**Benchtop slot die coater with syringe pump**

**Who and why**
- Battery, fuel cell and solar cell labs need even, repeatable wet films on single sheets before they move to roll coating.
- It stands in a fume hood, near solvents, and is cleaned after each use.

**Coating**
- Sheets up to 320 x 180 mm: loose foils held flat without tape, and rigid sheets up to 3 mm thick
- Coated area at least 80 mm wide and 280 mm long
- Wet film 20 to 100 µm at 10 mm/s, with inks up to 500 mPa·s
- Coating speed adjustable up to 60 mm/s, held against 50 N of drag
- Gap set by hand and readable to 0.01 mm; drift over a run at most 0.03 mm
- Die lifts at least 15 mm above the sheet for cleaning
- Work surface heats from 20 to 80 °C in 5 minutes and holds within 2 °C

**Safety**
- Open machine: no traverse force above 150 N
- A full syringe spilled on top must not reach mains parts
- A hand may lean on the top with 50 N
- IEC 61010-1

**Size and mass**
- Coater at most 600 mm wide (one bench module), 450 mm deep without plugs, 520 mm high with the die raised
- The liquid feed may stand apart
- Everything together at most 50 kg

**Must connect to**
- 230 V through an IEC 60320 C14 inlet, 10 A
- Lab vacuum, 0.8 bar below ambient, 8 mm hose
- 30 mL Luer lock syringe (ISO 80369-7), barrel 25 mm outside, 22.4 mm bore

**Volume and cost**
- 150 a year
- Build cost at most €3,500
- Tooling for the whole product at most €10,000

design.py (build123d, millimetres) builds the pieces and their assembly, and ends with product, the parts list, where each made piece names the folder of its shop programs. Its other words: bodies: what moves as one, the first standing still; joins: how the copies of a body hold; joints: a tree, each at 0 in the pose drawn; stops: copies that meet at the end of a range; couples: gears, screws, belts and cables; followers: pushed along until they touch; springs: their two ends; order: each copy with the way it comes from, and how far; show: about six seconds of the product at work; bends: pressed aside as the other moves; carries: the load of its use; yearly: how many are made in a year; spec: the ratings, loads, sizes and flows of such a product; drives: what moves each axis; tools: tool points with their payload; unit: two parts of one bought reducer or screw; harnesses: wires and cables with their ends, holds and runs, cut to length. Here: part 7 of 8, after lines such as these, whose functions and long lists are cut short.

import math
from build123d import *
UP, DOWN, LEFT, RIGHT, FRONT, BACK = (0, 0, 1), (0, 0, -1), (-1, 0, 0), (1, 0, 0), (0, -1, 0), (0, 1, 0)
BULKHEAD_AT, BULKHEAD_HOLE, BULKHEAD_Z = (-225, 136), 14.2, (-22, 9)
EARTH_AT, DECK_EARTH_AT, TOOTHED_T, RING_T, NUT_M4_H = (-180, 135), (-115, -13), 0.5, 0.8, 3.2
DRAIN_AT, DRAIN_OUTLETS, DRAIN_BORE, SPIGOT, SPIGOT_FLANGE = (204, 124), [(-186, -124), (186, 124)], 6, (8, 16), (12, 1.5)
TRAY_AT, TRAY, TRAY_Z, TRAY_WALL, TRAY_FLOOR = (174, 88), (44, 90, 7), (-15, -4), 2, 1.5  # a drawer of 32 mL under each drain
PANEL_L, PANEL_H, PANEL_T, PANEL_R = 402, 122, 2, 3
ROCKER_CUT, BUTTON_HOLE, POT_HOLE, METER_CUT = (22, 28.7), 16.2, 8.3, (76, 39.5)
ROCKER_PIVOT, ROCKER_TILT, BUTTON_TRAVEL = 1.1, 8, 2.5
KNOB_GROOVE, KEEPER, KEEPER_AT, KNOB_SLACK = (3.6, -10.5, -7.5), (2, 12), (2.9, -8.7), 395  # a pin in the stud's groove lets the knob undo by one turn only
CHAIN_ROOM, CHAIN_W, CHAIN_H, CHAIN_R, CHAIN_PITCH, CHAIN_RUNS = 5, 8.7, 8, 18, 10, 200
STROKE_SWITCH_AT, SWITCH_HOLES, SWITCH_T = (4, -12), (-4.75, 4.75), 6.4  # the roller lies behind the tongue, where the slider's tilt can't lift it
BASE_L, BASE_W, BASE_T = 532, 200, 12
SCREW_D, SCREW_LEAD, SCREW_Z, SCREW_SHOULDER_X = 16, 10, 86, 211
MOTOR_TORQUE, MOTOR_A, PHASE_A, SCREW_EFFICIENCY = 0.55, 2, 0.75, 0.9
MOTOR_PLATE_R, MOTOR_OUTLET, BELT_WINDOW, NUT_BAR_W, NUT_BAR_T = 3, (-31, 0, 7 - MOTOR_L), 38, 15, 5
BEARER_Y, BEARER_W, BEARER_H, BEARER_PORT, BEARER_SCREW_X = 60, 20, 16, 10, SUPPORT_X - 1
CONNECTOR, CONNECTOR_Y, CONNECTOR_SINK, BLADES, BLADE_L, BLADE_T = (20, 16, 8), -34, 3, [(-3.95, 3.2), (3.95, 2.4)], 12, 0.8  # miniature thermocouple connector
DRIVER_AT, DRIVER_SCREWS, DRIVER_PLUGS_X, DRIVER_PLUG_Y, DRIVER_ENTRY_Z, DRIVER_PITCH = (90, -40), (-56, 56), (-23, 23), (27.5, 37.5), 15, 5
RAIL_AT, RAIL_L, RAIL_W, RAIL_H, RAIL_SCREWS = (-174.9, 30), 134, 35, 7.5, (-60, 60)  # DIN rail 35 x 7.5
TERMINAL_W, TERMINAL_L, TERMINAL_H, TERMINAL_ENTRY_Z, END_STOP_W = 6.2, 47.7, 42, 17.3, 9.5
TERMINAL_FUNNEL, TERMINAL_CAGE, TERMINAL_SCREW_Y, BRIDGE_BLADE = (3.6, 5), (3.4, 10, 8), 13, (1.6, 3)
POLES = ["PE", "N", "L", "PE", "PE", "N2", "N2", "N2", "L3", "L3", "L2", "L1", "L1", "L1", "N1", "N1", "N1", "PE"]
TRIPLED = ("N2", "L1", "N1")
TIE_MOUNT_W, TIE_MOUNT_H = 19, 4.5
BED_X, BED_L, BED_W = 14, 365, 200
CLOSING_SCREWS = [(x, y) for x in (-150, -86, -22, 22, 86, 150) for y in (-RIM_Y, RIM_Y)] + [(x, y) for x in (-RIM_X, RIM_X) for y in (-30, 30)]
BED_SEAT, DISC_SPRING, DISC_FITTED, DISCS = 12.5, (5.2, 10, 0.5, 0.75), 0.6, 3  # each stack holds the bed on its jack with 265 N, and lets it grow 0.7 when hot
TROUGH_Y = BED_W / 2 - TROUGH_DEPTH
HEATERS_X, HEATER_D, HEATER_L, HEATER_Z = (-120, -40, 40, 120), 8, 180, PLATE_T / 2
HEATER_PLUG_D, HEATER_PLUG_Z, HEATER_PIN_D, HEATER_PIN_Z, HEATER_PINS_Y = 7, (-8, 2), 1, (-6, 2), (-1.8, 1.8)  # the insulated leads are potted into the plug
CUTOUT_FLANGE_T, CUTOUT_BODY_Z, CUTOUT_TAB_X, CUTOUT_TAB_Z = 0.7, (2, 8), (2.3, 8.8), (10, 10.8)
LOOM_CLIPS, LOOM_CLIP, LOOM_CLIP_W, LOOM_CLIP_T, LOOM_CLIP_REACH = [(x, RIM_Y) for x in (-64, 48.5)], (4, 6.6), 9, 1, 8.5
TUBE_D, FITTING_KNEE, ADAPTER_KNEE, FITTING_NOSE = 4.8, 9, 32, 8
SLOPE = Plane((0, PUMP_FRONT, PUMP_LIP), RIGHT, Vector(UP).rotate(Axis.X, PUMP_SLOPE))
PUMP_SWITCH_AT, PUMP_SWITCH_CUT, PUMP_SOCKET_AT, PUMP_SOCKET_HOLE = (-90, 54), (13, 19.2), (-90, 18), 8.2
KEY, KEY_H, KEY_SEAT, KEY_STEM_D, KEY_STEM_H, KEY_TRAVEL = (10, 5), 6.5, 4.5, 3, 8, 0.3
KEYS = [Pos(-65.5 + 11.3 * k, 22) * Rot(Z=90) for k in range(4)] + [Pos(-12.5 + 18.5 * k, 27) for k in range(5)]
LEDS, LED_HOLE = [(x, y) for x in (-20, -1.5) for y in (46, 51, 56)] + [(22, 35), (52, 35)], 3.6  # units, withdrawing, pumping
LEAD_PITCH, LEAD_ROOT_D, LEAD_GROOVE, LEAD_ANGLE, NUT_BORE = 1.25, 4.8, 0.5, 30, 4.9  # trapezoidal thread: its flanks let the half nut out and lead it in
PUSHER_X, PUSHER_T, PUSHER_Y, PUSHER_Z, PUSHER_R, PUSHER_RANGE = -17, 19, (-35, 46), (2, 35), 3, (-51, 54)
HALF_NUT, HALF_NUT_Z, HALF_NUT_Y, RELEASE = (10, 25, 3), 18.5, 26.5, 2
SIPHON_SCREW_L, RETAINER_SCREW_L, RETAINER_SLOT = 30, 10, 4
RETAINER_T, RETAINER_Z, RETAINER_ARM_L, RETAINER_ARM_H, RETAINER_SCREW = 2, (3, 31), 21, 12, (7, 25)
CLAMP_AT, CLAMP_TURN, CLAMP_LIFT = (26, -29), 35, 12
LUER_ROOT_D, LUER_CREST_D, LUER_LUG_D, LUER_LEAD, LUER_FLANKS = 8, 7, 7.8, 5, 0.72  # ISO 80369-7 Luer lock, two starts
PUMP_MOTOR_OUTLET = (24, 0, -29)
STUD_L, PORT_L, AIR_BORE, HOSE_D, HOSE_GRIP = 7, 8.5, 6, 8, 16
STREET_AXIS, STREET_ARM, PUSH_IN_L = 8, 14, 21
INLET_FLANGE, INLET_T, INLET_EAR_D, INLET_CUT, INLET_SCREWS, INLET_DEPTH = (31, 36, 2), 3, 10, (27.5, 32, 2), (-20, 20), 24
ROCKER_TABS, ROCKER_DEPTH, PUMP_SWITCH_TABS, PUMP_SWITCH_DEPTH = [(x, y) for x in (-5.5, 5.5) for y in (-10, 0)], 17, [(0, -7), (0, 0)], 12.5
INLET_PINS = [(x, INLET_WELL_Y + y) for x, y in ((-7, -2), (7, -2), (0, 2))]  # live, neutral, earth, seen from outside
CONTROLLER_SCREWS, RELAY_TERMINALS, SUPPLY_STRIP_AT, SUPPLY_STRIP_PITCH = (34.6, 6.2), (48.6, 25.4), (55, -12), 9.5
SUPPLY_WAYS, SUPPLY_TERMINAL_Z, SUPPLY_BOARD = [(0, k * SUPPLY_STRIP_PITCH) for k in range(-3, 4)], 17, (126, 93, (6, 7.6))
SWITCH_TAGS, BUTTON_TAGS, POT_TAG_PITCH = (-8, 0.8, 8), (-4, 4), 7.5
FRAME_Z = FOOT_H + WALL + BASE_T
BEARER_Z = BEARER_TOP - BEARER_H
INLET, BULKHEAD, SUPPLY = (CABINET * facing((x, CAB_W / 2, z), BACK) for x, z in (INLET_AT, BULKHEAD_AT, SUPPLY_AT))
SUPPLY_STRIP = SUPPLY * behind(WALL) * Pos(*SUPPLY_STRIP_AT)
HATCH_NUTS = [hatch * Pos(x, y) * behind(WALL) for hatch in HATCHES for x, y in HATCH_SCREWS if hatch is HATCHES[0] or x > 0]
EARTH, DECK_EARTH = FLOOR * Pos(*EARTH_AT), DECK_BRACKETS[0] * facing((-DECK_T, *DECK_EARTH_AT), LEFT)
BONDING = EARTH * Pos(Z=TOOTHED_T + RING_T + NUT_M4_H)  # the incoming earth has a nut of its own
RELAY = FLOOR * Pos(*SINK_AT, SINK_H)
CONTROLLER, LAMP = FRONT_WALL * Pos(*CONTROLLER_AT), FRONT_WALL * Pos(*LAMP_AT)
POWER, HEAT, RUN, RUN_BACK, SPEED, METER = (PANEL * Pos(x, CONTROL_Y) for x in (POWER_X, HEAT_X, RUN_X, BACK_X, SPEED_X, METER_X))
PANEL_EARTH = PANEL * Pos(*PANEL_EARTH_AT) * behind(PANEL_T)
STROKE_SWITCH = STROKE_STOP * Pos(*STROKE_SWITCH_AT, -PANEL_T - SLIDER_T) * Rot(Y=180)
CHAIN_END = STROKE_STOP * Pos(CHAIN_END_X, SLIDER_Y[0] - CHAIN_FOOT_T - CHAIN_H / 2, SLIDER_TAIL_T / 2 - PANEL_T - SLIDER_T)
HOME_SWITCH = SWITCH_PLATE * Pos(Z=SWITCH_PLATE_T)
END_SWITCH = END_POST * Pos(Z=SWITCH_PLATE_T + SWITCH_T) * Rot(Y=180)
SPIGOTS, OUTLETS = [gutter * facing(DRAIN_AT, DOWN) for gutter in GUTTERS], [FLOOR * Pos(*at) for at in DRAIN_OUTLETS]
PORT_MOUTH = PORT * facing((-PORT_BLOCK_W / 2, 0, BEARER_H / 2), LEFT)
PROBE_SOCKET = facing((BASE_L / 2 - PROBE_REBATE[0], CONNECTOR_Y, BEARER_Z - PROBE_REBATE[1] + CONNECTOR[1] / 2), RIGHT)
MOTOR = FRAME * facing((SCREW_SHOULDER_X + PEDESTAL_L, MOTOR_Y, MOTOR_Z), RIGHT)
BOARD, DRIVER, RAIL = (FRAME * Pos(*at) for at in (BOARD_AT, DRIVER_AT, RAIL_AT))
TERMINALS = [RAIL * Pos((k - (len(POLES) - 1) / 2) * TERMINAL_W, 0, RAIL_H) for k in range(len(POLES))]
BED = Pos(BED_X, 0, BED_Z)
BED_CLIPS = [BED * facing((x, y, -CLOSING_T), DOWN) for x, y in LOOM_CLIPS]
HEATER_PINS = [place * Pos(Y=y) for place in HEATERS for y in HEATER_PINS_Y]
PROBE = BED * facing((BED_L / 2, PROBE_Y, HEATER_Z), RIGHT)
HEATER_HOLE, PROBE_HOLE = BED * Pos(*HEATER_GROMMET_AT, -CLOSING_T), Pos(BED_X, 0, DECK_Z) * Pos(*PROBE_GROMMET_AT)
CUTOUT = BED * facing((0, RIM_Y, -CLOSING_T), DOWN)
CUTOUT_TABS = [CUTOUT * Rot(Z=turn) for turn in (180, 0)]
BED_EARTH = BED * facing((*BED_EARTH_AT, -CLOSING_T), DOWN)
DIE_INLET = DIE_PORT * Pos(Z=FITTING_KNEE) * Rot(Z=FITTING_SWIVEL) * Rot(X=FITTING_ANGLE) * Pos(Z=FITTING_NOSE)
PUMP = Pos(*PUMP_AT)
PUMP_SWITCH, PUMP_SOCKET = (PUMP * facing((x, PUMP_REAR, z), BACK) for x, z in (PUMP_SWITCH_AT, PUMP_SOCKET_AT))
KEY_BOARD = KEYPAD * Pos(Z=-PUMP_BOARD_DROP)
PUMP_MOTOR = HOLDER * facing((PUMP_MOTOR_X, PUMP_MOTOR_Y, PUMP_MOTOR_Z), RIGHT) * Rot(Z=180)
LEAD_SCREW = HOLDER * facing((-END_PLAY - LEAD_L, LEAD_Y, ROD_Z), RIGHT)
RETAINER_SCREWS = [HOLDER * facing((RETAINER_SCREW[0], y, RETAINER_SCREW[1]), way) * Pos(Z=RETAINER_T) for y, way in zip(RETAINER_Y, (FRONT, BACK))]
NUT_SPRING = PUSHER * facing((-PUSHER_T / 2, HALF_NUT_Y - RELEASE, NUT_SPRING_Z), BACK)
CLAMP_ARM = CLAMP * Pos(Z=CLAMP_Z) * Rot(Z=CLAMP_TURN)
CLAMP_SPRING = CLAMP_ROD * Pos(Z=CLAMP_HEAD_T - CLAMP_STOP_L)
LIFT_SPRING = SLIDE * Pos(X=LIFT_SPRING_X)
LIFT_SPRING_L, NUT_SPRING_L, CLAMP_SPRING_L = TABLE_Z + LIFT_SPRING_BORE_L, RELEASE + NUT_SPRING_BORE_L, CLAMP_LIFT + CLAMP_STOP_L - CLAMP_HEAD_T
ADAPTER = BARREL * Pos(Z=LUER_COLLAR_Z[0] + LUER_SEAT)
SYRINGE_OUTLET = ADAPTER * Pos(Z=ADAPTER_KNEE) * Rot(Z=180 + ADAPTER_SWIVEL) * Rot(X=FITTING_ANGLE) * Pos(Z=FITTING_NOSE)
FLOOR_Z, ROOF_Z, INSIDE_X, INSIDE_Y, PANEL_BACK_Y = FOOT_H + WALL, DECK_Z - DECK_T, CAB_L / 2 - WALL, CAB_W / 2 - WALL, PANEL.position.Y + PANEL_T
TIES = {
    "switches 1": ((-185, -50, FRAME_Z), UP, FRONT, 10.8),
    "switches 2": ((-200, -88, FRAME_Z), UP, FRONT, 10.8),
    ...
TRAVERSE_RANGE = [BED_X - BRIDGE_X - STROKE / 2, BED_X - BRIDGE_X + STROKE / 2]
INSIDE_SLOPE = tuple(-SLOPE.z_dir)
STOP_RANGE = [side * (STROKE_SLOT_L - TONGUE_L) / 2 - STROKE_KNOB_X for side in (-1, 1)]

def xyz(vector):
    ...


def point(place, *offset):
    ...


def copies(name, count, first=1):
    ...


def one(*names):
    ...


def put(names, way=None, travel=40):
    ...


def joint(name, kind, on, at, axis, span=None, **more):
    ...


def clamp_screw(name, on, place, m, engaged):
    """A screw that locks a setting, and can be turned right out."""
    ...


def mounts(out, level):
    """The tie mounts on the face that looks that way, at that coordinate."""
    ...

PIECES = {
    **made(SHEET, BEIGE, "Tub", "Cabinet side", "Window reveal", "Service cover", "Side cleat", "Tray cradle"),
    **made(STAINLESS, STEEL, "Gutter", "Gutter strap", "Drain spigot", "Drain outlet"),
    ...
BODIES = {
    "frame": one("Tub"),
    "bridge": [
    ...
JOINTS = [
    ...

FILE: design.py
    *[clamp_screw(f"bracket screw {k}", "frame", place, 4, RETAINER_SCREW_L - RETAINER_T) for k, place in enumerate(RETAINER_SCREWS, 1)],
    joint("barrel clamp", "turn-slide", "frame", point(CLAMP_ARM), UP, {"slide": [0, CLAMP_LIFT], "turn": [-270 - CLAMP_TURN, 0]}),  # lifted, it turns all round; with no syringe it sinks into its notch
    joint("pump power", "hinge", "frame", point(PUMP_SWITCH, 0, 0, ROCKER_PIVOT), LEFT, [0, 2 * ROCKER_TILT]),
    *[joint(f"key {k}", "slide", "frame", point(KEY_BOARD * place), INSIDE_SLOPE, [0, KEY_TRAVEL]) for k, place in enumerate(KEYS, 1)],
]

TERMINAL_KINDS = [{"L": "Live terminal", "N": "Neutral terminal", "P": "Earth terminal"}[net[0]] for net in POLES]
TERMINAL_COPIES = [f"{kind}-{TERMINAL_KINDS[:k].count(kind) + 1}" for k, kind in enumerate(TERMINAL_KINDS)]
TERMINAL_BARS = [copy.replace("-", " bar-") for copy in TERMINAL_COPIES]
BRIDGE_GRIPS, BRIDGE_COMBS = (one(f"Two-way {part}") + copies(f"Three-way {part}", len(TRIPLED)) for part in ("bridge", "comb"))

# Thread lock goes on the pulleys' set screws, the clamp rod's studs, and the fixing screws of motors, carriage and release button.
# The ball screw, the rails and the dovetail are greased, the pump's rods and lead screw oiled.
# The plugs over the bed's screws are wound with PTFE tape.
ORDER = [
    put("Tub-1"),
    put(copies("Foot nut", 4), UP), put(copies("Service cover nut", len(HATCH_NUTS)), FRONT),
    put("Cabinet side-1", LEFT), put(copies("Tray cradle", 2), DOWN),
    put("Window reveal-1", BACK), put("Window reveal-2", BACK), put(copies("Weld boss", 6), BACK),
    put(copies("Drain outlet", 2), UP), put("Earth stud-1", DOWN),
    {"put": mounts(UP, FLOOR_Z), "path": [[0, 0, 10], [0, 15, 0], [0, 0, 160]]},
    put(mounts(BACK, -INSIDE_Y), BACK), put(mounts(FRONT, INSIDE_Y), FRONT), put(mounts(RIGHT, -INSIDE_X), RIGHT),
    put(copies("Foot", 4), DOWN), put(copies("Foot screw", 4), DOWN),
    {"group": "panel", "steps": [
        put("Control panel-1"), put("Panel earth stud-1", FRONT), put("Toothed washer-5", BACK), put(mounts(BACK, PANEL_BACK_Y), BACK),
        put(one("Power switch", "Power rocker"), FRONT), put(one("Heat switch", "Heat rocker"), FRONT),
        put(one("Run button", "Run cap"), FRONT), put(one("Return button", "Return cap"), FRONT), put(copies("Button nut", 2), BACK),
        put(one("Potentiometer", "Potentiometer shaft"), BACK), put("Potentiometer nut-1", FRONT), put("Speed knob-1", FRONT), put("Knob set screw-1", DOWN),
        put(one("Speed meter", "Meter window", "Meter display"), FRONT),
        put("Stroke slider-1", BACK), put("Stroke knob-1", FRONT), put("Keeper pin-1", UP, 14), put(one("Limit switch", "Switch lever"), BACK), put(copies("Switch screw", 2), BACK),
        put("Chain bracket-1", DOWN), put("Chain screw-2", DOWN),
    ]},
    {"put": ["@panel"], "path": [[0, 40, 0], [0, 0, 160]]}, put(copies("Panel screw", 6), BACK),
    {"put": one("Drag chain"), "in_place": "threaded"},
    {"put": one("Chain screw"), "path": [[0, 0, 14], [0, 40, 0], [0, 0, 160]]}, put("Chain nut-1", DOWN),
    put(one("Controller sleeve", "Temperature controller", "Controller face", "Actual value display", "Set value display"), FRONT, 80), put("Controller clip-1", BACK, 80),
    put("Heater lamp-1", FRONT), put("Lamp nut-1", BACK),
    {"group": "carriage", "steps": [
        put(one("Ball nut", "Ball screw")), put("Grease nipple-1", DOWN), put("Nut housing-1", RIGHT, 200), put(copies("Nut flange screw", 6), LEFT),
        put("Carriage-1", UP), put(copies("Carriage screw", 4), UP), put("Trip dog-1", FRONT), put(copies("Dog screw", 2), FRONT),
        put(one("Fixed bearing unit", "Fixed bearing inner rings"), RIGHT, 70), put("Bearing lock nut-1", RIGHT),
        put(one("Floating bearing inner ring", "Floating bearing outer ring"), LEFT), put("Circlip-1", LEFT),
        put("Screw pulley-1", RIGHT), put("Pulley set screw-1", UP),
    ]},
    {"group": "traverse motor", "steps": [
        put("Motor plate-1"), put(one("Traverse motor", "Traverse motor shaft"), LEFT), put(copies("Traverse motor screw", 4), LEFT, 70),
    ]},
    *[{"group": name, "steps": [
        put(f"Rail beam-{k + 1}"), put(f"Guide rail-{k + 1}", UP), put(copies("Guide rail screw", 13, 13 * k + 1), UP), *[put(copy, RIGHT, 160) for copy in copies("Runner block", 2, 2 * k + 1)],
    ]} for k, name in enumerate(("front guide", "rear guide"))],
    {"group": "gutters", "steps": [put("Gutter strap-1"), put(copies("Gutter", 2), RIGHT), put("Gutter strap-2", RIGHT), put(copies("Drain spigot", 2), DOWN)]},  # welded watertight
    {"group": "rear bearer", "steps": [
        put("Bearer-2"), put("Wire duct-1", BACK), {"put": copies("Duct screw", 3), "path": [[0, 12, 0], [0, 0, 30]]},
        put("Port block-1", FRONT), put(copies("Port block screw", 2), FRONT), put("Vacuum fitting-2", LEFT), put("Port ring-1", UP),
    ]},
    {"group": "traverse", "steps": [
        put("Base plate-1"), put("Pedestal-1", UP), put(copies("Pedestal screw", 2), DOWN),
        put(one("Stepper driver", "Driver board") + copies("Driver terminal block", 2) + copies("Driver terminal", 12), UP), put(copies("Driver screw", 2), UP), put(mounts(UP, FRAME_Z), UP),
        put("Mounting rail-1", UP), put(copies("Rail screw", 2), UP), *[put(names, RIGHT, RAIL_L) for names in ("Rail end stop-1", *map(list, zip(TERMINAL_COPIES, TERMINAL_BARS)), "Rail end stop-2")],
        put(BRIDGE_GRIPS + BRIDGE_COMBS, UP),
        put(copies("Board pillar", 4), UP), put("Control board-1", UP), put(copies("Control board screw", 4), UP),
        put("@traverse motor", UP, 80), put("Nut bar-1", RIGHT), put(copies("Motor plate screw", 2), LEFT, 45),
        put("@carriage", UP, 80), put(copies("Bearing unit screw", 4), UP, 60),
        put("Drive support-1", RIGHT), put(copies("Support dowel", 2, 3), DOWN), put(copies("Support screw", 3, 4), DOWN),
        put("Motor pulley-1", RIGHT), {"put": one("Traverse belt"), "in_place": "threaded"}, put("Pulley set screw-2", UP), put(copies("Beam dowel", 2), RIGHT),
        put("@front guide", LEFT, BASE_L), put("@rear guide", LEFT, BASE_L), put(copies("Beam screw", 4), RIGHT),
        put("Idle support-1", LEFT), put(copies("Support dowel", 2), DOWN), put(copies("Support screw", 3), DOWN), put(copies("Beam dowel", 2, 3), LEFT), put(copies("Beam screw", 4, 5), LEFT),
        put(copies("Runner screw", 16), UP), put("Buffer-1", RIGHT, 20), put("Buffer-2", LEFT, 20),
        put("Switch plate-1", FRONT), put(copies("Switch plate screw", 2), FRONT), put(["Limit switch-2", "Switch lever-2"], FRONT), put(copies("Switch screw", 2, 3), FRONT),
        put("End switch post-1", FRONT), put(copies("End post screw", 2), FRONT), put(["Limit switch-3", "Switch lever-3"], FRONT), put(copies("Switch screw", 2, 5), FRONT),
        put("Bearer-1", UP), put("@rear bearer", UP), put(copies("Bearer screw", 4), UP), put("Probe socket-1", RIGHT), put("Probe socket screw-1", RIGHT),
    ]},
    {"put": ["@traverse"], "path": [[0, 15, 0], [0, 0, 200]]}, put(copies("Floor screw", 6), DOWN), put("Earth nut-4", BACK, 20),
    put(one("Mains inlet") + copies("Inlet pin", 3), BACK), put(copies("Inlet screw", 2), BACK), put(copies("Inlet nut", 2), FRONT),
    put("Vacuum bulkhead-1", BACK), put("Bulkhead nut-1", FRONT, 30),
    {"put": one("Power supply", "Supply board", "Supply terminal strip") + copies("Supply terminal", 7), "path": [[0, -16, 0], [0, 0, 160]]}, put(copies("Supply screw", 4), BACK),
    put("Heat sink-1", UP, 160), put(copies("Toothed washer", 2, 6), DOWN), put(copies("Sink screw", 2), DOWN), put("Solid state relay-1", UP, 140), put(copies("Relay screw", 2), UP),
    put("Toothed washer-1", UP), put("Earth nut-1", UP), put("Toothed washer-2", UP), put("Earth nut-2", UP),
    put("@gutters", UP), put(copies("Strap screw", 4), UP), put(copies("Bridge leg", 2), UP), put(copies("Leg screw", 4), UP),
    put(copies("Bed post", 4), UP), put(copies("Deck pad", 8), UP),
    {"group": "deck", "steps": [
        put("Deck-1"), put(copies("Deck bracket", 2), DOWN), put(copies("Deck nut", 4), RIGHT), put(copies("Deck nut", 4, 5), LEFT),
        put("Bed skirt-1", UP), put(one("Hot label", "Hot symbol"), UP), put(copies("Slot brush", 2), DOWN),
        put("Deck earth stud-1", LEFT), put("Toothed washer-3", RIGHT), put("Earth nut-3", RIGHT),
    ]},
    put("@deck", UP, 70), put(copies("Deck screw", 4), LEFT), put("Probe grommet-1", UP),
    {"group": "bed", "steps": [
        put("Vacuum plate-1"), put(copies("Cartridge heater", 4) + copies("Heater end plug", 4) + copies("Heater pin", 8), BACK, BED_W), put(copies("Heater flange screw", 4), BACK),
        put("Bed seal-1", DOWN), put("Closing plate-1", DOWN), put(copies("Closing screw", len(CLOSING_SCREWS)), DOWN),
        put(copies("Levelling screw", 4), UP), put("Heater grommet-1", DOWN), put(copies("Loom clip", 2), DOWN), put(copies("Loom clip screw", 2), DOWN),
        put(one("Thermal cut-out", "Cut-out cap") + copies("Cut-out tab", 2), DOWN), put(copies("Cut-out screw", 2), DOWN), put("Toothed washer-4", DOWN), put("Bed earth screw-1", DOWN),
        put(copies("Cover toothed washer", 4), BACK), put(copies("Cover spacer", 4), BACK),
        put("Cover gasket-1", BACK), put("Lead cover-1", BACK), put(copies("Lead cover screw", 4), BACK), put("Thermometer well plug-1", RIGHT),
    ]},
    put("@bed", UP, 60),  # plugged in while it stands on blocks; plug and leads sink into the duct with it
    put(copies("Bed washer", 4), UP), *[put(copies("Disc spring", 4, 4 * k + 1), UP) for k in range(DISCS)],
    put(copies("Bed screw", 4), UP, 50),  # three eighths of a turn short of tight; the jacks beside them then level the bed against an indicator on the legs
    put(copies("Levelling plug", 4), UP), put(copies("Bed plug", 4), UP),
    put("Thermocouple-1", RIGHT, 55), {"put": one("Probe plug"), "path": [[0, BLADE_L + 2, 0], [30, 0, 0]]},
    {"group": "right side", "steps": [put("Cabinet side-2"), put(copies("Side cleat", 4), LEFT), put(copies("Side nut", 2), FRONT), put("Side nut-3", UP)]},
    put("@right side", RIGHT), put(copies("Deck screw", 4, 5), RIGHT), put("Toothed washer-16", DOWN), put("Side screw-1", DOWN),
    put("Drip tray-1", FRONT, TRAY[1]), put("Drip tray-2", BACK, TRAY[1]),
    put(copies("Service cover", 2), BACK), put(copies("Toothed washer", 8, 8), BACK), put(copies("Service cover screw", 8), BACK),
    {"group": "vacuum valve", "steps": [put("Street elbow-1"), put(one("Vacuum valve", "Valve handle"), RIGHT), put("Vacuum fitting-1", RIGHT)]},
    put("@vacuum valve", BACK),
    put("Glass plate-1", UP), put(copies("Glass clip", 2), LEFT), put(copies("Clip screw", 2), LEFT),
    *[{"group": f"bar end {k}", "steps": [put(f"Bar end-{k}"), put(f"Crossbar pin-{k}", way)]} for k, way in enumerate((BACK, FRONT), 1)],
    {"group": "crossbar", "steps": [put("Crossbar-1"), put("@bar end 1", FRONT), put("Crossbar screw-1", FRONT), put("@bar end 2", BACK), put("Crossbar screw-2", BACK)]},
    put("@crossbar", UP), put(copies("Bar end screw", 4), UP),

    {"group": "height slide", "steps": [
        put("Slide base-1"), put("Slide table-1", UP, 80), put("Anvil-1", UP), put("Gib-1", UP, 80), put(copies("Gib screw", 2), FRONT), put(copies("Gib nut", 2), FRONT),
        put("Slide lock screw-1", FRONT), put(copies("Tilt pin", 2), LEFT), put("Micrometer bracket-1", UP), put(copies("Micrometer bracket screw", 2), UP),
        put(one("Micrometer head", "Micrometer readout", "Readout window", "Micrometer spindle"), UP, 60), put("Stem set screw-1", BACK),
        put("Lift spring-1", DOWN, 50), put("Spring seat-1", DOWN), put(copies("Seat screw", 2), DOWN), put("Spring guide pin-1", DOWN, 50),
        put("Upright-1", RIGHT), put(copies("Slide base screw", 4), RIGHT), put("Die bracket-1", LEFT), put(copies("Tilt screw", 2), UP), put(copies("Die bracket screw", 4), LEFT), put(copies("Die locating pin", 2), LEFT),
    ]},
    put("@height slide", UP), put(copies("Upright screw", 2), UP, 90),
    {"group": "slot die", "steps": [
        put("Die back half-1"), put(copies("Die dowel", 2), LEFT), put("Die shim-1", LEFT), put("Die feed half-1", LEFT), put(copies("Die screw", 8), RIGHT), put("Die fitting-1", UP),
    ]},
    put("@slot die", LEFT), put(copies("Die mounting screw", 2), LEFT, 50),  # with the bracket's screws eased, the tilt screws set the lips to a feeler strip on the glass
    {"group": "guide sleeve", "steps": [put("Guide sleeve-1"), put("Slide bush-1", LEFT), put("Slide bush-2", RIGHT)]},
    {"group": "pusher", "steps": [
        put("Pusher block-1"), put("@guide sleeve", RIGHT), put("Half nut spring-1", BACK), put("Half nut-1", BACK), put("Release button-1", BACK), put("Release button screw-1", BACK),
        put("Siphon plate-1", RIGHT), put("Siphon plate screw-1", LEFT), {**put("Lead screw-1", RIGHT, 90), "lead": LEAD_PITCH, "at": point(LEAD_SCREW)},
        put(copies("Guide rod", 2), RIGHT, 120), put("Stop collar-1", RIGHT, 60), put("Collar set screw-1", UP),
    ]},
    {"group": "end plate", "steps": [put("End plate-1"), put("Tail bush-1", RIGHT)]},
    {"group": "belted pulley", "steps": [put("Lead screw pulley-1"), {"put": one("Pump belt"), "in_place": "threaded"}]},
    {"group": "pump mechanism", "steps": [
        put("Holder block-1"), put("Neck bush-1", LEFT), {"put": ["Neck bush-2"], "path": [[6, 0, 0], [0, 0, -40]]},
        put("Clamp bush-1", DOWN), put("Clamp spring-1", DOWN), put("Clamp rod-1", DOWN, 100), put("Clamp stop-1", DOWN),
        put("Flange bracket-1", LEFT), put("Flange bracket screw-1", FRONT), put("Flange bracket screw-2", BACK),
        put("Thrust washer-1", DOWN), put("@belted pulley", DOWN), put("@pusher", LEFT, 50), put("Pulley set screw-3", DOWN), put("@end plate", LEFT),
    ]},
    {"group": "pump motor", "steps": [
        put(one("Pump motor", "Pump motor shaft")), put("Pump motor pulley-1", RIGHT), put("Pump pulley set screw-1", DOWN),
    ]},
    {"group": "pump board", "steps": [
        put("Pump board-1"), put(copies("Pump LED", len(LEDS)), SLOPE.z_dir), put(one("Pump display", "Pump display segments"), SLOPE.z_dir),
        put(copies("Key switch", 9) + copies("Key stem", 9), SLOPE.z_dir), put(copies("Key cap", 9), SLOPE.z_dir),
    ]},
    {"group": "link board", "steps": [
        put("Link board-1"), put("Serial socket-1", BACK), put("Serial socket-2", BACK), put("Logic socket-1", BACK), put(copies("Link board pillar", 2), BACK), put(copies("Link board screw", 2), FRONT),
    ]},
    {"group": "pump", "steps": [
        put("Pump cover-1"), put(copies("Case nut", 3), RIGHT), put(copies("Case nut", 3, 4), LEFT), put(copies("Pump board standoff", 6), SLOPE.z_dir),
        put("Window film-1", SLOPE.z_dir), put("Keypad overlay-1", SLOPE.z_dir), put("@pump board", INSIDE_SLOPE), put(copies("Pump board screw", 6), INSIDE_SLOPE),
        put(one("Pump switch", "Pump rocker"), BACK), put("Pump socket-1", BACK), put("Socket nut-1", FRONT),
        put("@link board", FRONT, 20), put(copies("Link board screw", 2, 3), BACK), put(copies("Jack post", 2), BACK),
        put("@pump mechanism", UP, 60), put(copies("End plate screw", 2), DOWN, 10), put("Motor hanger-1", DOWN, 80), put(copies("Holder screw", 4), DOWN, 15),
        {"put": ["@pump motor"], "path": [[-26, 0, 0], [0, 0, -60]]}, put(copies("Pump motor screw", 4), RIGHT, 10),  # the hanging loop of the belt goes over the motor's pulley
        put("Pump base-1", DOWN, 90), put(copies("Case screw", 3), LEFT), put(copies("Case screw", 3, 4), RIGHT), put(copies("Pump foot", 4), DOWN),
    ]},
    put("@pump", FRONT, 80),
    put(one("Syringe barrel", "Syringe plunger", "Plunger seal"), UP), {**put("Luer adapter-1", RIGHT, 10), "lead": LUER_LEAD, "at": point(ADAPTER)},
    put("Barrel clamp-1", UP),  # it is screwed to its rod with the mechanism, and lifted and swung aside for the syringe
]

FEED_TUBE_L = 810  # reaches the die at the far end of the stroke
FEED_TUBE_WAY = [(130, -45, 305), (188, -110, 350), (286, -220, 377), (390, -326, 378), (451, -370, 330), (478, -365, 255), (470, -325, 180), (440, -285, 130)]
LOOM_Y, LOOM_Z, TIE_PITCH = -BEARER_Y - BEARER_W / 2 - 1.6, BEARER_Z + BEARER_H / 2, 100
PHASES = {"A+": "red", "A-": "white", "B+": "orange", "B-": "yellow"}
LINK_NETS = {"+3V3": "red", "GND": "black", "RXD": "white", "TXD": "grey", "TRIGGER": "violet", "RUNNING": "orange"}
HEAT_A, SUPPLY_A, LAMP_A = 6.1, 0.4, 0.02
BED_LOOM_Y, BED_PLUG = BEARER_Y + BEARER_W / 2 + 2.8, (-105, 82, LOOM_Z - 1.5)  # the plug lies in the duct, under the deck's opening
TROUGH_LOOM = (TROUGH_Y + 9.5, HEATER_Z - 3)
HEATER_LEADS = [(34, "trough 1"), (50, "trough 2"), (50, "trough 2"), (34, "trough 3")]
HOLDS = {
    **{name: {"tie": f"Tie mount-{k}", "at": xyz(Vector(at) + Vector(out) * (TIE_MOUNT_H + d / 2)), "along": along} for k, (name, (at, out, along, d)) in enumerate(TIES.items(), 1)},
    **{f"front bearer {k}": {"tie": "Bearer-1", "at": (BED_X + (3 - k) * TIE_PITCH, LOOM_Y, LOOM_Z), "along": LEFT} for k in range(1, 6)},
    "rear bearer": {"tie": "Bearer-2", "at": (-182, BED_LOOM_Y, LOOM_Z), "along": RIGHT},
    "chain head": {"tie": "Chain bracket-1", "at": point(CHAIN_END, 5, CHAIN_H / 2 - 1.2), "along": LEFT},
    **{f"trough {k}": {"at": point(BED, x, *TROUGH_LOOM), "along": RIGHT} for k, x in enumerate((-92, 0, 92), 1)},
    **{f"bed clip {k}": {"by": f"Loom clip-{k}", "at": point(place, 0, -LOOM_CLIP_REACH, LOOM_CLIP[1] / 2), "along": RIGHT} for k, place in enumerate(BED_CLIPS, 1)},
    "end fork": {"at": (-70, -88, 62), "along": DOWN},
    "pump fork": {"at": point(PUMP, PUMP_SWITCH_AT[0], -5, 42), "along": FRONT},
}


def end(on, by, out, *pins, **more):
    """The ends of wires on a piece, with a point for each from pin 1 on."""
    middle = xyz(sum(map(Vector, pins), Vector()) / len(pins))
    return {"on": on, "by": by, "at": middle, "out": xyz(Vector(out)), **({"pins": dict(enumerate(pins, 1))} if pins[1:] else {}), **more}


def poles(out, *numbers):
    return {f"X{k}": end(TERMINAL_BARS[k], "ferrule", out, point(TERMINALS[k], 0, out[1] * (TERMINAL_L / 2 - TERMINAL_FUNNEL[1]), TERMINAL_ENTRY_Z)) for k in numbers}


def earth_ring(on, place, out):
    return end(on, "ring M4", out, point(place, 0, 0, TOOTHED_T), row=xyz(place.z_axis.direction))


def rocker_tabs(on, place, tabs, depth):
    return end(on, "spade 6.3", -place.z_axis.direction, *[point(place, x, y, -depth) for x, y in tabs])


def controller_screws(side, *rows):
    """These ends are screwed on while the cabinet is still empty behind the sleeve, and stay when the controller is changed."""
    return end("Controller sleeve-1", "screw", (side, 0, 0), *[point(CONTROLLER, side * CONTROLLER_SCREWS[0] / 2, (2.5 - row) * CONTROLLER_SCREWS[1], -57.5) for row in rows], after="Controller clip-1")


def supply_screws(*numbers):
    return end("Supply terminal strip-1", "fork", LEFT, *[point(SUPPLY_STRIP, *SUPPLY_WAYS[k], SUPPLY_TERMINAL_Z) for k in numbers], row=FRONT)


def driver_ways(number, middle=0):
    """middle: of the ways that are used, in pitches from the middle of the terminal block."""
    at = point(DRIVER, DRIVER_PLUGS_X[number - 1] + middle * DRIVER_PITCH, DRIVER_PLUG_Y[1], DRIVER_ENTRY_Z)
    return end(f"Driver terminal block-{number}", "ferrule", BACK, at, row=RIGHT, pitch=DRIVER_PITCH)


def relay_screws(side):
    return end("Solid state relay-1", "fork", (side, 0, 0), *[point(RELAY, side * RELAY_TERMINALS[0] / 2, y * RELAY_TERMINALS[1] / 2, 15) for y in (-1, 1)], row=UP)


def cutout_tab(number):
    place = CUTOUT_TABS[number - 1]
    return end(f"Cut-out tab-{number}", "spade 4.8", place.x_axis.direction, point(place, CUTOUT_TAB_X[0], 0, sum(CUTOUT_TAB_Z) / 2))


def switch_tags(on, place, out):
    """Common and normally closed."""
    return end(on, "solder", out, *[point(place, x, -8.5, SWITCH_T / 2) for x in SWITCH_TAGS[::2]])


def connector_screws(on, out):
    return end(on, "screw", out, point(PROBE_SOCKET, out[1] * CONNECTOR[0], 0, CONNECTOR[2] / 2), row=UP, pitch=1)


def probe_cable(start, to):
    return {"kind": "2x0.22 type K thermocouple cable, white PTFE", "d": 2.6, "colour": "white", "from": start, "to": to, "cores": [["TC+", "1", "1", "green", 0], ["TC-", "2", "2", "white", 0]]}


def plug(reference, board="Control board-1"):
    return {"board": board, "ref": reference}


def mains(net, start, to, amps=0, size=None):
    return [net, start, to, f"{size or ('0.75 mm2' if 0 < amps < 1 else '1 mm2')} {dict(L='brown', N='blue', P='green-yellow')[net[0]]}", amps]


def ties(name, numbers, length):
    """The steps of a run over a row of evenly spaced holds."""
    return [step for k in numbers for step in (length, f"{name} {k}")]


def harness(name, after, ends, runs, wires=(), **more):
    steps = [step for run in runs for step in (run["via"] if isinstance(run, dict) else run) if isinstance(step, str)]
    return {"name": name, "after": after, "ends": ends, "holds": {step: HOLDS[step] for step in steps if step not in ends}, "runs": runs, "wires": wires, **more}


# 230 V, 6.5 A. L and N: from the inlet and its 8 A fuse to the red switch. L1, N1: behind it, to the 24 V supply, the controller and the green switch.
#   L2, N2: behind the green switch, to relay and heaters. L3: behind the relay, to the lamp and, through the cut-out, four 350 W cartridges.
#   Earth runs from the inlet to its stud, from there to the rail, and on to supply, panel, deck and bed.
# 24 V from that supply: stepper driver, 0.75 A a phase, and control board.
# 12 V, 0.75 A from an outside adapter, through the pump's socket and rocker to the pump board; 3.3 V from there to the link board.
HARNESSES = [
    harness(
        "Inlet leads", "Mains inlet-1",
        {"inlet": end("Mains inlet-1", "spade 6.3", FRONT, *[point(INLET, x, y, -INLET_DEPTH) for x, y in INLET_PINS[:2]]), **poles(BACK, 1, 2)},
        [["inlet", 80, f"X{k}"] for k in (1, 2)],
        [mains("L", "inlet.1", "X2.1", HEAT_A + SUPPLY_A), mains("N", "inlet.2", "X1.1", HEAT_A + SUPPLY_A)],
    ),
    harness(
        "Inlet earth", "Toothed washer-1",
        {"inlet": end("Mains inlet-1", "spade 6.3", FRONT, point(INLET, *INLET_PINS[2], -INLET_DEPTH)), "stud": earth_ring("Earth stud-1", EARTH, LEFT)},
        [["inlet", 120, (-226, 112, 78), (-240, 118, 55), (-215, 128, 36), "stud"]],
        [mains("PE", "inlet.1", "stud.1")],
    ),
    harness(
        "Rail earth", "Toothed washer-2", {"stud": earth_ring("Earth stud-1", BONDING, FRONT), **poles(BACK, 3)},
        [["stud", 85, (-188, 100, 44), "X3"]], [mains("PE", "stud.1", "X3.1")],
    ),
    harness(
        "Deck earth", "Earth nut-2", {"stud": earth_ring("Deck earth stud-1", DECK_EARTH, DOWN), **poles(BACK, 0)},
        [["X0", 105, (-237, 95, 48), (-256, 113, 48), "deck earth", 190, (-252, 130, 98), (-246, 150, 116), (-262, 135, 128), "stud"]], [mains("PE", "X0.1", "stud.1")],  # long enough to go on with the deck held up
    ),
    harness(
        "Switch loom", "Floor screw-1",
        {
            "earth": earth_ring("Panel earth stud-1", PANEL_EARTH, LEFT),
            **poles(FRONT, 0, 1, 2, 5, 7, 8, 10, 11, 12, 13, 14, 15, 16),
            "power": rocker_tabs("Power switch-1", POWER, ROCKER_TABS, ROCKER_DEPTH),
            "heat": rocker_tabs("Heat switch-1", HEAT, ROCKER_TABS, ROCKER_DEPTH),
            "controller": controller_screws(1, 4, 5),
            "lamp": end("Heater lamp-1", "lead", BACK, point(LAMP, 0, 0, -18), row=RIGHT, pitch=3),
        },
        [
            *[[f"X{k}", length, "switches 1"] for k, length in {0: 84, 1: 78, 2: 72, 5: 63, 7: 65, 8: 62, 10: 66, 11: 71, 12: 72, 13: 78, 14: 84, 15: 85, 16: 91}.items()],
            {"via": ["switches 1", 43, "switches 2", 110, (-200, -116, 60), (-200, -134, 88), "switches 3", 65, (-188, -150, 140), "switches 4", 57, "switches 5"], "cover": "ties"},
            {"via": ["switches 4", 80, (-138, -132, 133), (-126, -110, 122), "power"], "cover": "sleeve"},
            {"via": ["switches 5", 80, (-83, -132, 133), (-71, -110, 122), "heat"], "cover": "sleeve"},
            ["switches 4", 65, (-122, -150, 158), "earth"],
            ["switches 2", 95, (-200, -106, 62), (-202, -107, 100), "controller"],
            {"via": ["switches 2", 110, (-215, -118, 40), (-238, -138, 38), "lamp 1", *ties("lamp", (2, 3, 4), 140.5), 60, "lamp 5", 60, (243, -150, 98), (245, -137, 108), "lamp"], "cover": "twisted"},
        ],
        [
            *[mains(net, f"X{k}.1", f"power.{pin}", HEAT_A + SUPPLY_A) for pin, (net, k) in enumerate((("L", 2), ("L1", 12), ("N", 1), ("N1", 14)), 1)],
            *[mains(net, f"X{k}.1", f"heat.{pin}", HEAT_A) for pin, (net, k) in enumerate((("L1", 13), ("L2", 10), ("N1", 15), ("N2", 5)), 1)],
            mains("L1", "X11.1", "controller.1", LAMP_A), mains("N1", "X16.1", "controller.2", LAMP_A),
            mains("L3", "X8.1", "lamp.1", LAMP_A), mains("N2", "X7.1", "lamp.2", LAMP_A), mains("PE", "X0.1", "earth.1"),
        ],
    ),
    harness(
        "Supply feed", "Relay screw-1", {**poles(BACK, 13, 14, 17), "input": supply_screws(0, 1, 2)},
        [["X13", 81, "supply"], ["X14", 75, "supply"], ["X17", 59, "supply"], {"via": ["supply", 140, (-68, 92, 55), (-52, 125, 105), "input"], "cover": "ties"}],
        [mains("L1", "X13.1", "input.1", SUPPLY_A), mains("N1", "X14.1", "input.2", SUPPLY_A), mains("PE", "X17.1", "input.3")],
    ),
    harness(
        "Relay load leads", "Relay screw-1", {**poles(BACK, 9, 10), "relay": relay_screws(-1)},
        [{"via": [f"X{k}", 90, "relay"], "cover": "sleeve"} for k in (9, 10)],
        [mains("L2", "X10.1", "relay.1", HEAT_A), mains("L3", "relay.2", "X9.1", HEAT_A)],
    ),
    harness(
        "Relay drive", "Relay screw-1", {"output": controller_screws(-1, 4, 5), "relay": relay_screws(1)},
        [{"via": ["output", 110, (-264, -110, 95), (-262, -112, 45), "relay 1", 95.5, "relay 2", 85, (-120, -106, 40), "relay 3", 135, (-100, 5, 41), "relay 4", 90, (-56, 105, 50), "relay"], "cover": "twisted"}],
        [["SSR+", "output.1", "relay.1", "AWG24 600 V orange", 0.02], ["SSR-", "output.2", "relay.2", "AWG24 600 V white", 0.02]],
    ),
    harness(
        "Bed feed", "Relay screw-1", {**poles(BACK, 4, 5, 8), "socket": {"by": "Mini-Fit 3", "at": BED_PLUG, "out": LEFT, "row": BACK, "mates": "Bed harness.plug"}},
        [
            *[{"via": [f"X{k}", 148, (-188, 120, 58), (-192, 150, 88), "bed"], "cover": "sleeve"} for k in (4, 5, 8)],
            {"via": ["bed", 148, (-206, 146, 155), (-211, 115, 166), (-207, 88, LOOM_Z), "rear bearer", 70, "socket"], "cover": "sleeve"},
        ],
        [mains("L3", "X8.1", "socket.1", HEAT_A), mains("PE", "X4.1", "socket.2"), mains("N2", "X5.1", "socket.3", HEAT_A)],
    ),
    harness(
        "Bed harness", "Bed earth screw-1",
        {
            "plug": {"by": "Mini-Fit 3", "at": BED_PLUG, "out": RIGHT, "row": BACK, "mates": "Bed feed.socket", "fitted_in_place": True},
            **{f"heater {k}": end(f"Heater pin-{k}", "lead", BACK, point(place, 0, 0, HEATER_PIN_Z[1])) for k, place in enumerate(HEATER_PINS, 1)},
            "cut-out in": cutout_tab(1),
            "cut-out out": cutout_tab(2),
            "earth": earth_ring("Bed earth screw-1", BED_EARTH, RIGHT),
            "neutral": {"by": "splice", "at": point(BED, -142, *TROUGH_LOOM), "along": LEFT, "fitted_in_place": True},
            "live": {"by": "splice", "at": point(BED, 142, *TROUGH_LOOM), "along": RIGHT, "fitted_in_place": True},
        },
        [
            {"via": ["plug", 49, "bed clip 1"], "cover": "sleeve"}, ["earth", 61, point(BED_EARTH, 26, -3, 8), point(BED_EARTH, 14, -8, 12), "bed clip 1"], ["cut-out in", 55, "bed clip 1"], ["cut-out out", 37, "bed clip 2"],
            ["bed clip 1", 118, point(CUTOUT, 0, -10, 4), "bed clip 2"], {"via": ["bed clip 2", 62, point(HEATER_HOLE, -7, 0, -9), point(HEATER_HOLE), point(HEATER_HOLE, 0, 0, 5), "trough 3"], "cover": "sleeve"},
            ["neutral", 50.2, "trough 1", *ties("trough", (2, 3), 92.3), 50.2, "live"],  # straight, and clear of the heaters' flanges
            *[[f"heater {2 * k + pin}", *way] for k, way in enumerate(HEATER_LEADS) for pin in (1, 2)],
        ],
        [
            mains("L3", "plug.1", "cut-out in.1", HEAT_A, "1 mm2 PTFE"), mains("L4", "cut-out out.1", "live.1", HEAT_A, "1 mm2 PTFE"),
            mains("PE", "plug.2", "earth.1", 0, "1 mm2 PTFE"), mains("N2", "plug.3", "neutral.1", HEAT_A, "1 mm2 PTFE"),
            *[mains(net, f"{splice}.1", f"heater {2 * k + pin}.1", HEAT_A / 4, "0.5 mm2 PTFE") for k in range(4) for pin, net, splice in ((1, "L4", "live"), (2, "N2", "neutral"))],
        ],
    ),
    harness(
        "24 V loom", "Relay screw-1",
        {"output": supply_screws(3, 4, 5, 6), "board": plug("J1"), "driver": driver_ways(2, -2)},
        [{"via": ["output", 100, (-36, 130, 70), "24 V 1"], "cover": "ties"}, {"via": ["24 V 1", 105, (-40, 10, 72), "board"], "cover": "twisted"}, {"via": ["24 V 1", 115, (-15, 40, 41), "24 V 2", 70, "driver"], "cover": "twisted"}],
        [["+24V>VIN", "output.4", "board.1", "0.5 mm2 red", 0.1], ["GND", "output.1", "board.2", "0.5 mm2 black", 0.1], ["+24V", "output.3", "driver.2", "0.5 mm2 red", 2], ["GND", "output.2", "driver.1", "0.5 mm2 black", 2]],
    ),
    harness(
        "Driver signals", "Control board screw-1",
        {"board": plug("J2"), "driver": driver_ways(1)},
        [{"via": ["board", 130, (-5, 0, 72), (45, 24, 56), "driver"], "cover": "twisted"}],
        [[net, f"board.{pin}", f"driver.{pin}", f"AWG24 {colour}", 0.015] for pin, (net, colour) in enumerate(zip(("+5V", "STEP", "+5V", "DIR", "+5V", "ENABLE"), ("red", "white", "red", "grey", "red", "violet")), 1)],
    ),
    harness(
        "Panel loom", "Floor screw-1",
        {
            "board": plug("J3"),
            **{name: end(f"{name.capitalize()} button-1", "solder", UP, *[point(place, x, 1, -26) for x in BUTTON_TAGS]) for name, place in (("run", RUN), ("return", RUN_BACK))},
            "speed": end("Potentiometer-1", "solder", RIGHT, point(SPEED, 21, 0, -PANEL_T - 3.75), row=UP, pitch=POT_TAG_PITCH),
            "meter": end("Speed meter-1", "lead", RIGHT, point(METER, METER_CUT[0] / 2, 8, -15), row=UP, pitch=1.6),
            "home": switch_tags("Limit switch-2", HOME_SWITCH, DOWN),
        },
        [
            {"via": ["board", 85, (-12, -80, 72), "panel 1", *ties("panel", (2, 3), 85.5), 115, (228, -112, 40), (255, -142, 38), "panel 4", 60.5, "panel 5", 80, (248, -149, 144), "panel 6", 77.5, "panel 7", 63.5, "panel 8", 47.5, "panel 9"], "cover": "ties"},
            ["panel 3", 62, (228, -104, 46), "home"], ["panel 5", 75, (248, -148, 134), "meter"], ["panel 7", 50, (116, -143, 135), (120, -144, 122), "speed"],
            ["panel 8", 55, (42, -136, 136), "return"], ["panel 9", 55, (-5, -136, 136), "run"],
        ],
        [
            [net, f"board.{pin}", to, f"AWG24 {colour}", 0.06 if "meter" in to else 0.002] for pin, (net, to, colour) in enumerate((
                ("RUN", "run.1", "green"), ("GND", "run.2", "black"), ("RETURN", "return.1", "yellow"), ("GND", "return.2", "black"),
                ("+5V", "speed.1", "red"), ("SPEED", "speed.2", "white"), ("GND", "speed.3", "black"),
                ("+5V", "meter.1", "red"), ("METER", "meter.2", "grey"), ("GND", "meter.3", "black"), ("HOME", "home.2", "violet"), ("GND", "home.1", "black"),
            ), 1)
        ],
    ),
    harness(
        "Stroke switch lead", "Floor screw-1", {"board": plug("J4"), "switch": switch_tags("Limit switch-1", STROKE_SWITCH, FRONT), "limit": switch_tags("Limit switch-3", END_SWITCH, DOWN)},
        [
            ["board", 23, "end fork", 95, (-45, -112, 34), "stroke", 105, (50, -116, 27), (60, -130, 27), "chain foot"], {"via": ["chain foot", 257, "chain head"], "chain": True}, ["chain head", 32, "switch"],
            ["end fork", 105, (-100, -84, 48), (-128, -70, 46), "end switch", 70, (-140, -110, 42), (-158, -110, 45), "limit"],
        ],
        [["STROKE", "board.1", "limit.2", "AWG26 flex violet", 0.002], ["LIMIT", "limit.1", "switch.2", "AWG26 flex violet", 0.002], ["GND", "board.2", "switch.1", "AWG26 flex black", 0.002]],  # either switch ends the run
    ),
    harness(
        "Traverse motor leads", "@traverse motor",
        {"motor": end("Traverse motor-1", "lead", FRONT, point(MOTOR, *MOTOR_OUTLET), row=UP, pitch=1.8), "driver": driver_ways(2, 1)},
        [{"via": ["motor", 110, (170, 18, 58), "driver"], "cover": "sleeve"}],
        [[net, f"motor.{pin}", f"driver.{pin}", f"AWG22 {colour}", PHASE_A] for pin, (net, colour) in enumerate(PHASES.items(), 1)],
    ),
    harness(
        "Probe extension", "Floor screw-1", {"socket": connector_screws("Probe socket-1", FRONT), "input": controller_screws(-1, 0, 1)},
        [["socket", 90, (268.5, -72, 152), (264, -80, 164), (248, -75, LOOM_Z), "front bearer 1", *ties("front bearer", range(2, 6), TIE_PITCH + 0.5), 135, (-225, -85, LOOM_Z), (-250, -116, LOOM_Z), (-266, -112, 152), "input"]],
        cables=[probe_cable("socket", "input")],
    ),
    harness(
        # The probe's own lead drops through the deck's hole and the support's notch, and gets its plug at the open right side.
        "Probe lead", "Probe plug-1", {"tip": end("Thermocouple-1", "lead", RIGHT, point(PROBE, 0, 0, 10), row=BACK, pitch=1), "plug": connector_screws("Probe plug-1", BACK)},
        [["tip", 135, (232, 26, 196), point(PROBE_HOLE, 0, 0, 4), point(PROBE_HOLE, 0, 0, -4), (253, 30, 158), (266, 24, 148), (268.5, 10, 146), "plug"]],
        cables=[probe_cable("tip", "plug")],
    ),
    harness(
        "Vacuum hose", "Bulkhead nut-1",
        {"port": end("Vacuum fitting-2", "fitting", LEFT, point(PORT_MOUTH, 0, 0, PUSH_IN_L)), "wall": end("Vacuum bulkhead-1", "fitting", FRONT, point(BULKHEAD, 0, 0, BULKHEAD_Z[0]))},
        [["port", 195, (BULKHEAD_AT[0] + 20, 14, LOOM_Z), (BULKHEAD_AT[0], BEARER_Y, LOOM_Z), "wall"]],
        cables=[{"kind": "PTFE hose 8x5", "d": HOSE_D, "from": "port", "to": "wall"}],
    ),
    *[harness(
        f"{side} drain hose", "Strap screw-4",
        {name: end(f"{piece}-{k + 1}", "fitting", place.z_axis.direction, point(place, 0, 0, SPIGOT[1])) for name, piece, place in (("gutter", "Drain spigot", SPIGOTS[k]), ("floor", "Drain outlet", OUTLETS[k]))},
        [["gutter", length, "floor"]], cables=[{"kind": "silicone hose 11x8", "d": 11, "from": "gutter", "to": "floor"}],
    ) for k, (side, length) in enumerate((("Front", 91), ("Rear", 100)))],
    harness(
        "Pump supply", "Socket nut-1",
        {
            "socket": end("Pump socket-1", "solder", FRONT, point(PUMP_SOCKET, 0, 0, -13), row=RIGHT, pitch=4),
            "switch": rocker_tabs("Pump switch-1", PUMP_SWITCH, PUMP_SWITCH_TABS, PUMP_SWITCH_DEPTH),
            "board": plug("J1", "Pump board-1"),
        },
        [["socket", 50, "pump fork"], ["switch", 32, "pump fork"], {"via": ["pump fork", 60, "board"], "cover": "twisted"}],
        [["+12V", "socket.1", "switch.1", "AWG22 red", 0.75], ["VIN", "switch.2", "board.1", "AWG22 red", 0.75], ["GND", "socket.2", "board.2", "AWG22 black", 0.75]],
    ),
    harness(
        "Link lead", "Jack post-2", {"board": plug("J4", "Pump board-1"), "link": plug("J1", "Link board-1")},
        [{"via": ["board", 110, "link"], "cover": "twisted"}],
        [[net, f"board.{pin}", f"link.{pin}", f"AWG26 {colour}", 0.01] for pin, (net, colour) in enumerate(LINK_NETS.items(), 1)],
    ),
    harness(
        "Pump motor leads", "@pump motor", {"motor": end("Pump motor-1", "lead", FRONT, point(PUMP_MOTOR, *PUMP_MOTOR_OUTLET), row=UP, pitch=1.2), "board": plug("J2", "Pump board-1")},
        [{"via": ["motor", 50, "board"], "cover": "twisted"}],
        [[net, f"motor.{pin}", f"board.{pin}", f"AWG26 {colour}", 0.25] for pin, (net, colour) in enumerate(PHASES.items(), 1)],
    ),
    harness(
        "Feed tube", "Barrel clamp-1",
        {"die": end("Die fitting-1", "fitting", DIE_INLET.z_axis.direction, point(DIE_INLET)), "syringe": end("Luer adapter-1", "fitting", SYRINGE_OUTLET.z_axis.direction, point(SYRINGE_OUTLET))},
        [["die", FEED_TUBE_L, *FEED_TUBE_WAY, "syringe"]],
        cables=[{"kind": "white PTFE hose 4.8x3.2", "d": TUBE_D, "colour": "white", "from": "die", "to": "syringe"}],
    ),
]

product = {
    "name": "Slot die coater with syringe pump",
    "yearly": 150,
    "pieces": PIECES,
    "bodies": BODIES,
    "joins": [  # nuts, studs and standoffs pressed into sheet are clinched: the sheet flows into their undercuts
        *[[copy, "Tub-1", "weld"] for copy in one("Cabinet side") + copies("Window reveal", 2) + copies("Weld boss", 6) + copies("Drain outlet", 2) + copies("Tray cradle", 2)],
        *[[copy, "Cabinet side-2", "weld"] for copy in copies("Side cleat", 4)],
        *[[f"Side nut-{k}", f"Side cleat-{k}", "press"] for k in (1, 2, 3)],
        *[[copy, f"Gutter-{k}", "weld"] for k in (1, 2) for copy in (*copies("Gutter strap", 2), f"Drain spigot-{k}")],
        *[[copy, "Deck-1", "weld"] for copy in copies("Deck bracket", 2)],
        *[[copy, "Tub-1", "press"] for copy in copies("Foot nut", 4) + copies("Service cover nut", len(HATCH_NUTS)) + one("Earth stud")],
        ["Deck earth stud-1", "Deck bracket-1", "press"],
        ["Panel earth stud-1", "Control panel-1", "press"],
        *[[copy, "Tub-1", "glue"] for copy in mounts(UP, FLOOR_Z) + mounts(BACK, -INSIDE_Y) + mounts(FRONT, INSIDE_Y)],
        *[[copy, "Cabinet side-1", "glue"] for copy in mounts(RIGHT, -INSIDE_X)],
        *[[copy, "Control panel-1", "glue"] for copy in mounts(BACK, PANEL_BACK_Y)],
        *[[copy, "Base plate-1", "glue"] for copy in mounts(UP, FRAME_Z)],
        *[[copy, "Deck-1", "glue"] for copy in copies("Slot brush", 2) + one("Bed skirt", "Hot label")],
        ["Hot symbol-1", "Hot label-1", "glue"],  # printed on it
        *[[copy, f"Bearer-{k + 1}", "glue"] for k in (0, 1) for copy in copies("Deck pad", 4, 4 * k + 1)],
        *[[copy, "Mounting rail-1", "clamp"] for copy in copies("Rail end stop", 2)],
        *[[comb, TERMINAL_BARS[POLES.index(net)], "press"] for comb, net in zip(BRIDGE_COMBS, ("L3", *TRIPLED))],  # sprung prongs, plugged into every terminal of the net
        *[[copy, f"Deck bracket-{k + 1}", "press"] for k in (0, 1) for copy in copies("Deck nut", 4, 4 * k + 1)],
        *[[copy, "Base plate-1", "press"] for copy in copies("Support dowel", 4)],
        *[[copy, support, "press"] for k, support in enumerate(one("Drive support", "Idle support")) for copy in copies("Beam dowel", 2, 2 * k + 1)],
        *[[f"Crossbar pin-{k}", f"Bar end-{k}", "press"] for k in (1, 2)],
        *[[copy, "Die bracket-1", "press"] for copy in copies("Die locating pin", 2)],
        *[[copy, "Slide table-1", "press"] for copy in copies("Tilt pin", 2)],
        *[[copy, "Die back half-1", "press"] for copy in copies("Die dowel", 2)],
        *[[copy, "Pump cover-1", "press"] for copy in copies("Case nut", 6) + copies("Pump board standoff", 6)],
        *[[copy, "Control panel-1", "snap"] for copy in one("Power switch", "Heat switch", "Speed meter")],
        *[[copy, "Pump board-1", "solder"] for copy in copies("Key switch", 9) + copies("Pump LED", len(LEDS)) + one("Pump display")],
        *[[copy, "Link board-1", "solder"] for copy in copies("Serial socket", 2) + one("Logic socket")],
        *[[copy, "Pump base-1", "glue"] for copy in copies("Pump foot", 4)],
        *[[cap, stem, "glue"] for cap, stem in zip(copies("Key cap", 9), copies("Key stem", 9))],
        ["Heater grommet-1", "Closing plate-1", "glue"],  # bedded in silicone
        ["Window film-1", "Pump cover-1", "glue"], ["Keypad overlay-1", "Window film-1", "glue"],
        ["Pump switch-1", "Pump cover-1", "snap"],
        ["Meter window-1", "Speed meter-1", "glue"], ["Meter display-1", "Meter window-1", "glue"],  # bought as one meter, whose figures shine through its window
        ["Controller clip-1", "Controller sleeve-1", "clamp"],
        ["Floating bearing inner ring-1", "Ball screw-1", "press"],
        ["Anvil-1", "Slide table-1", "press"],
        ["Spring guide pin-1", "Spring seat-1", "press"],
        ["Tail bush-1", "End plate-1", "press"],
        *[[copy, "Holder block-1", "press"] for copy in copies("Neck bush", 2)],  # their flanges are shut in between shoulder and pulley
        ["Keeper pin-1", "Stroke slider-1", "press"],
        ["Clamp bush-1", "Holder block-1", "press"],
        ["Guide sleeve-1", "Pusher block-1", "press"],
        *[[copy, "Guide sleeve-1", "press"] for copy in copies("Slide bush", 2)],
        ["Luer adapter-1", "Syringe barrel-1", "press"],  # screwed into the lock's collar by hand, which wedges it on the cone
    ],
    "joints": JOINTS,
    "stops": [
        *[{"joint": "traverse", "at": end, "between": ["Carriage-1", buffer]} for end, buffer in zip(TRAVERSE_RANGE, copies("Buffer", 2))],
        *[{"joint": "stroke stop", "at": end, "between": one("Stroke slider", "Control panel")} for end in STOP_RANGE],
        {"joint": "stroke knob", "at": KNOB_SLACK, "between": one("Stroke knob", "Keeper pin")},
        *[{"joint": f"tray {k}", "at": 0, "between": [f"Drip tray-{k}", f"Tray cradle-{k}"]} for k in (1, 2)],
        {"joint": "pusher", "at": PUSHER_RANGE[0], "between": one("Siphon plate screw", "End plate")},
        {"joint": "pusher", "at": PUSHER_RANGE[1], "between": one("Pusher block", "Stop collar")},
        {"joint": "nut release", "at": RELEASE, "between": one("Release button", "Pusher block")},
    ],
    "couples": [
        {"follows": "ball screw", "drive": "traverse", "ratio": -360 / SCREW_LEAD, "between": one("Ball screw", "Ball nut"), "unit": True},
        {"follows": "traverse rotor", "drive": "ball screw", "between": one("Motor pulley", "Screw pulley"), "belt": "Traverse belt-1"},
        {"follows": "lead screw", "drive": "pusher", "ratio": -360 / LEAD_PITCH, "between": one("Lead screw", "Half nut")},
        {"follows": "pump rotor", "drive": "lead screw", "between": one("Pump motor pulley", "Lead screw pulley"), "belt": "Pump belt-1"},
    ],
    "followers": [
        {"joint": "gap", "between": one("Anvil", "Micrometer spindle"), "toward": 1},
        {"joint": "stroke lever", "between": ["Switch lever-1", "Trip dog-1"], "toward": -1},
        {"joint": "home lever", "between": ["Switch lever-2", "Trip dog-1"], "toward": -1},
        {"joint": "end lever", "between": ["Switch lever-3", "Trip dog-1"], "toward": -1},
    ],
    "bends": [list(pair) for pair in zip(copies("Slot brush", 2), copies("Bridge leg", 2))],
    "springs": [
        {"copy": "Lift spring-1", "from": ["bridge", point(LIFT_SPRING)], "to": ["die head", point(LIFT_SPRING, 0, 0, LIFT_SPRING_L)]},
        {"copy": "Half nut spring-1", "from": ["pusher", point(NUT_SPRING)], "to": ["nut release", point(NUT_SPRING, 0, 0, NUT_SPRING_L)]},
        {"copy": "Clamp spring-1", "from": ["barrel clamp", point(CLAMP_SPRING)], "to": ["frame", point(CLAMP_SPRING, 0, 0, CLAMP_SPRING_L)]},
    ],
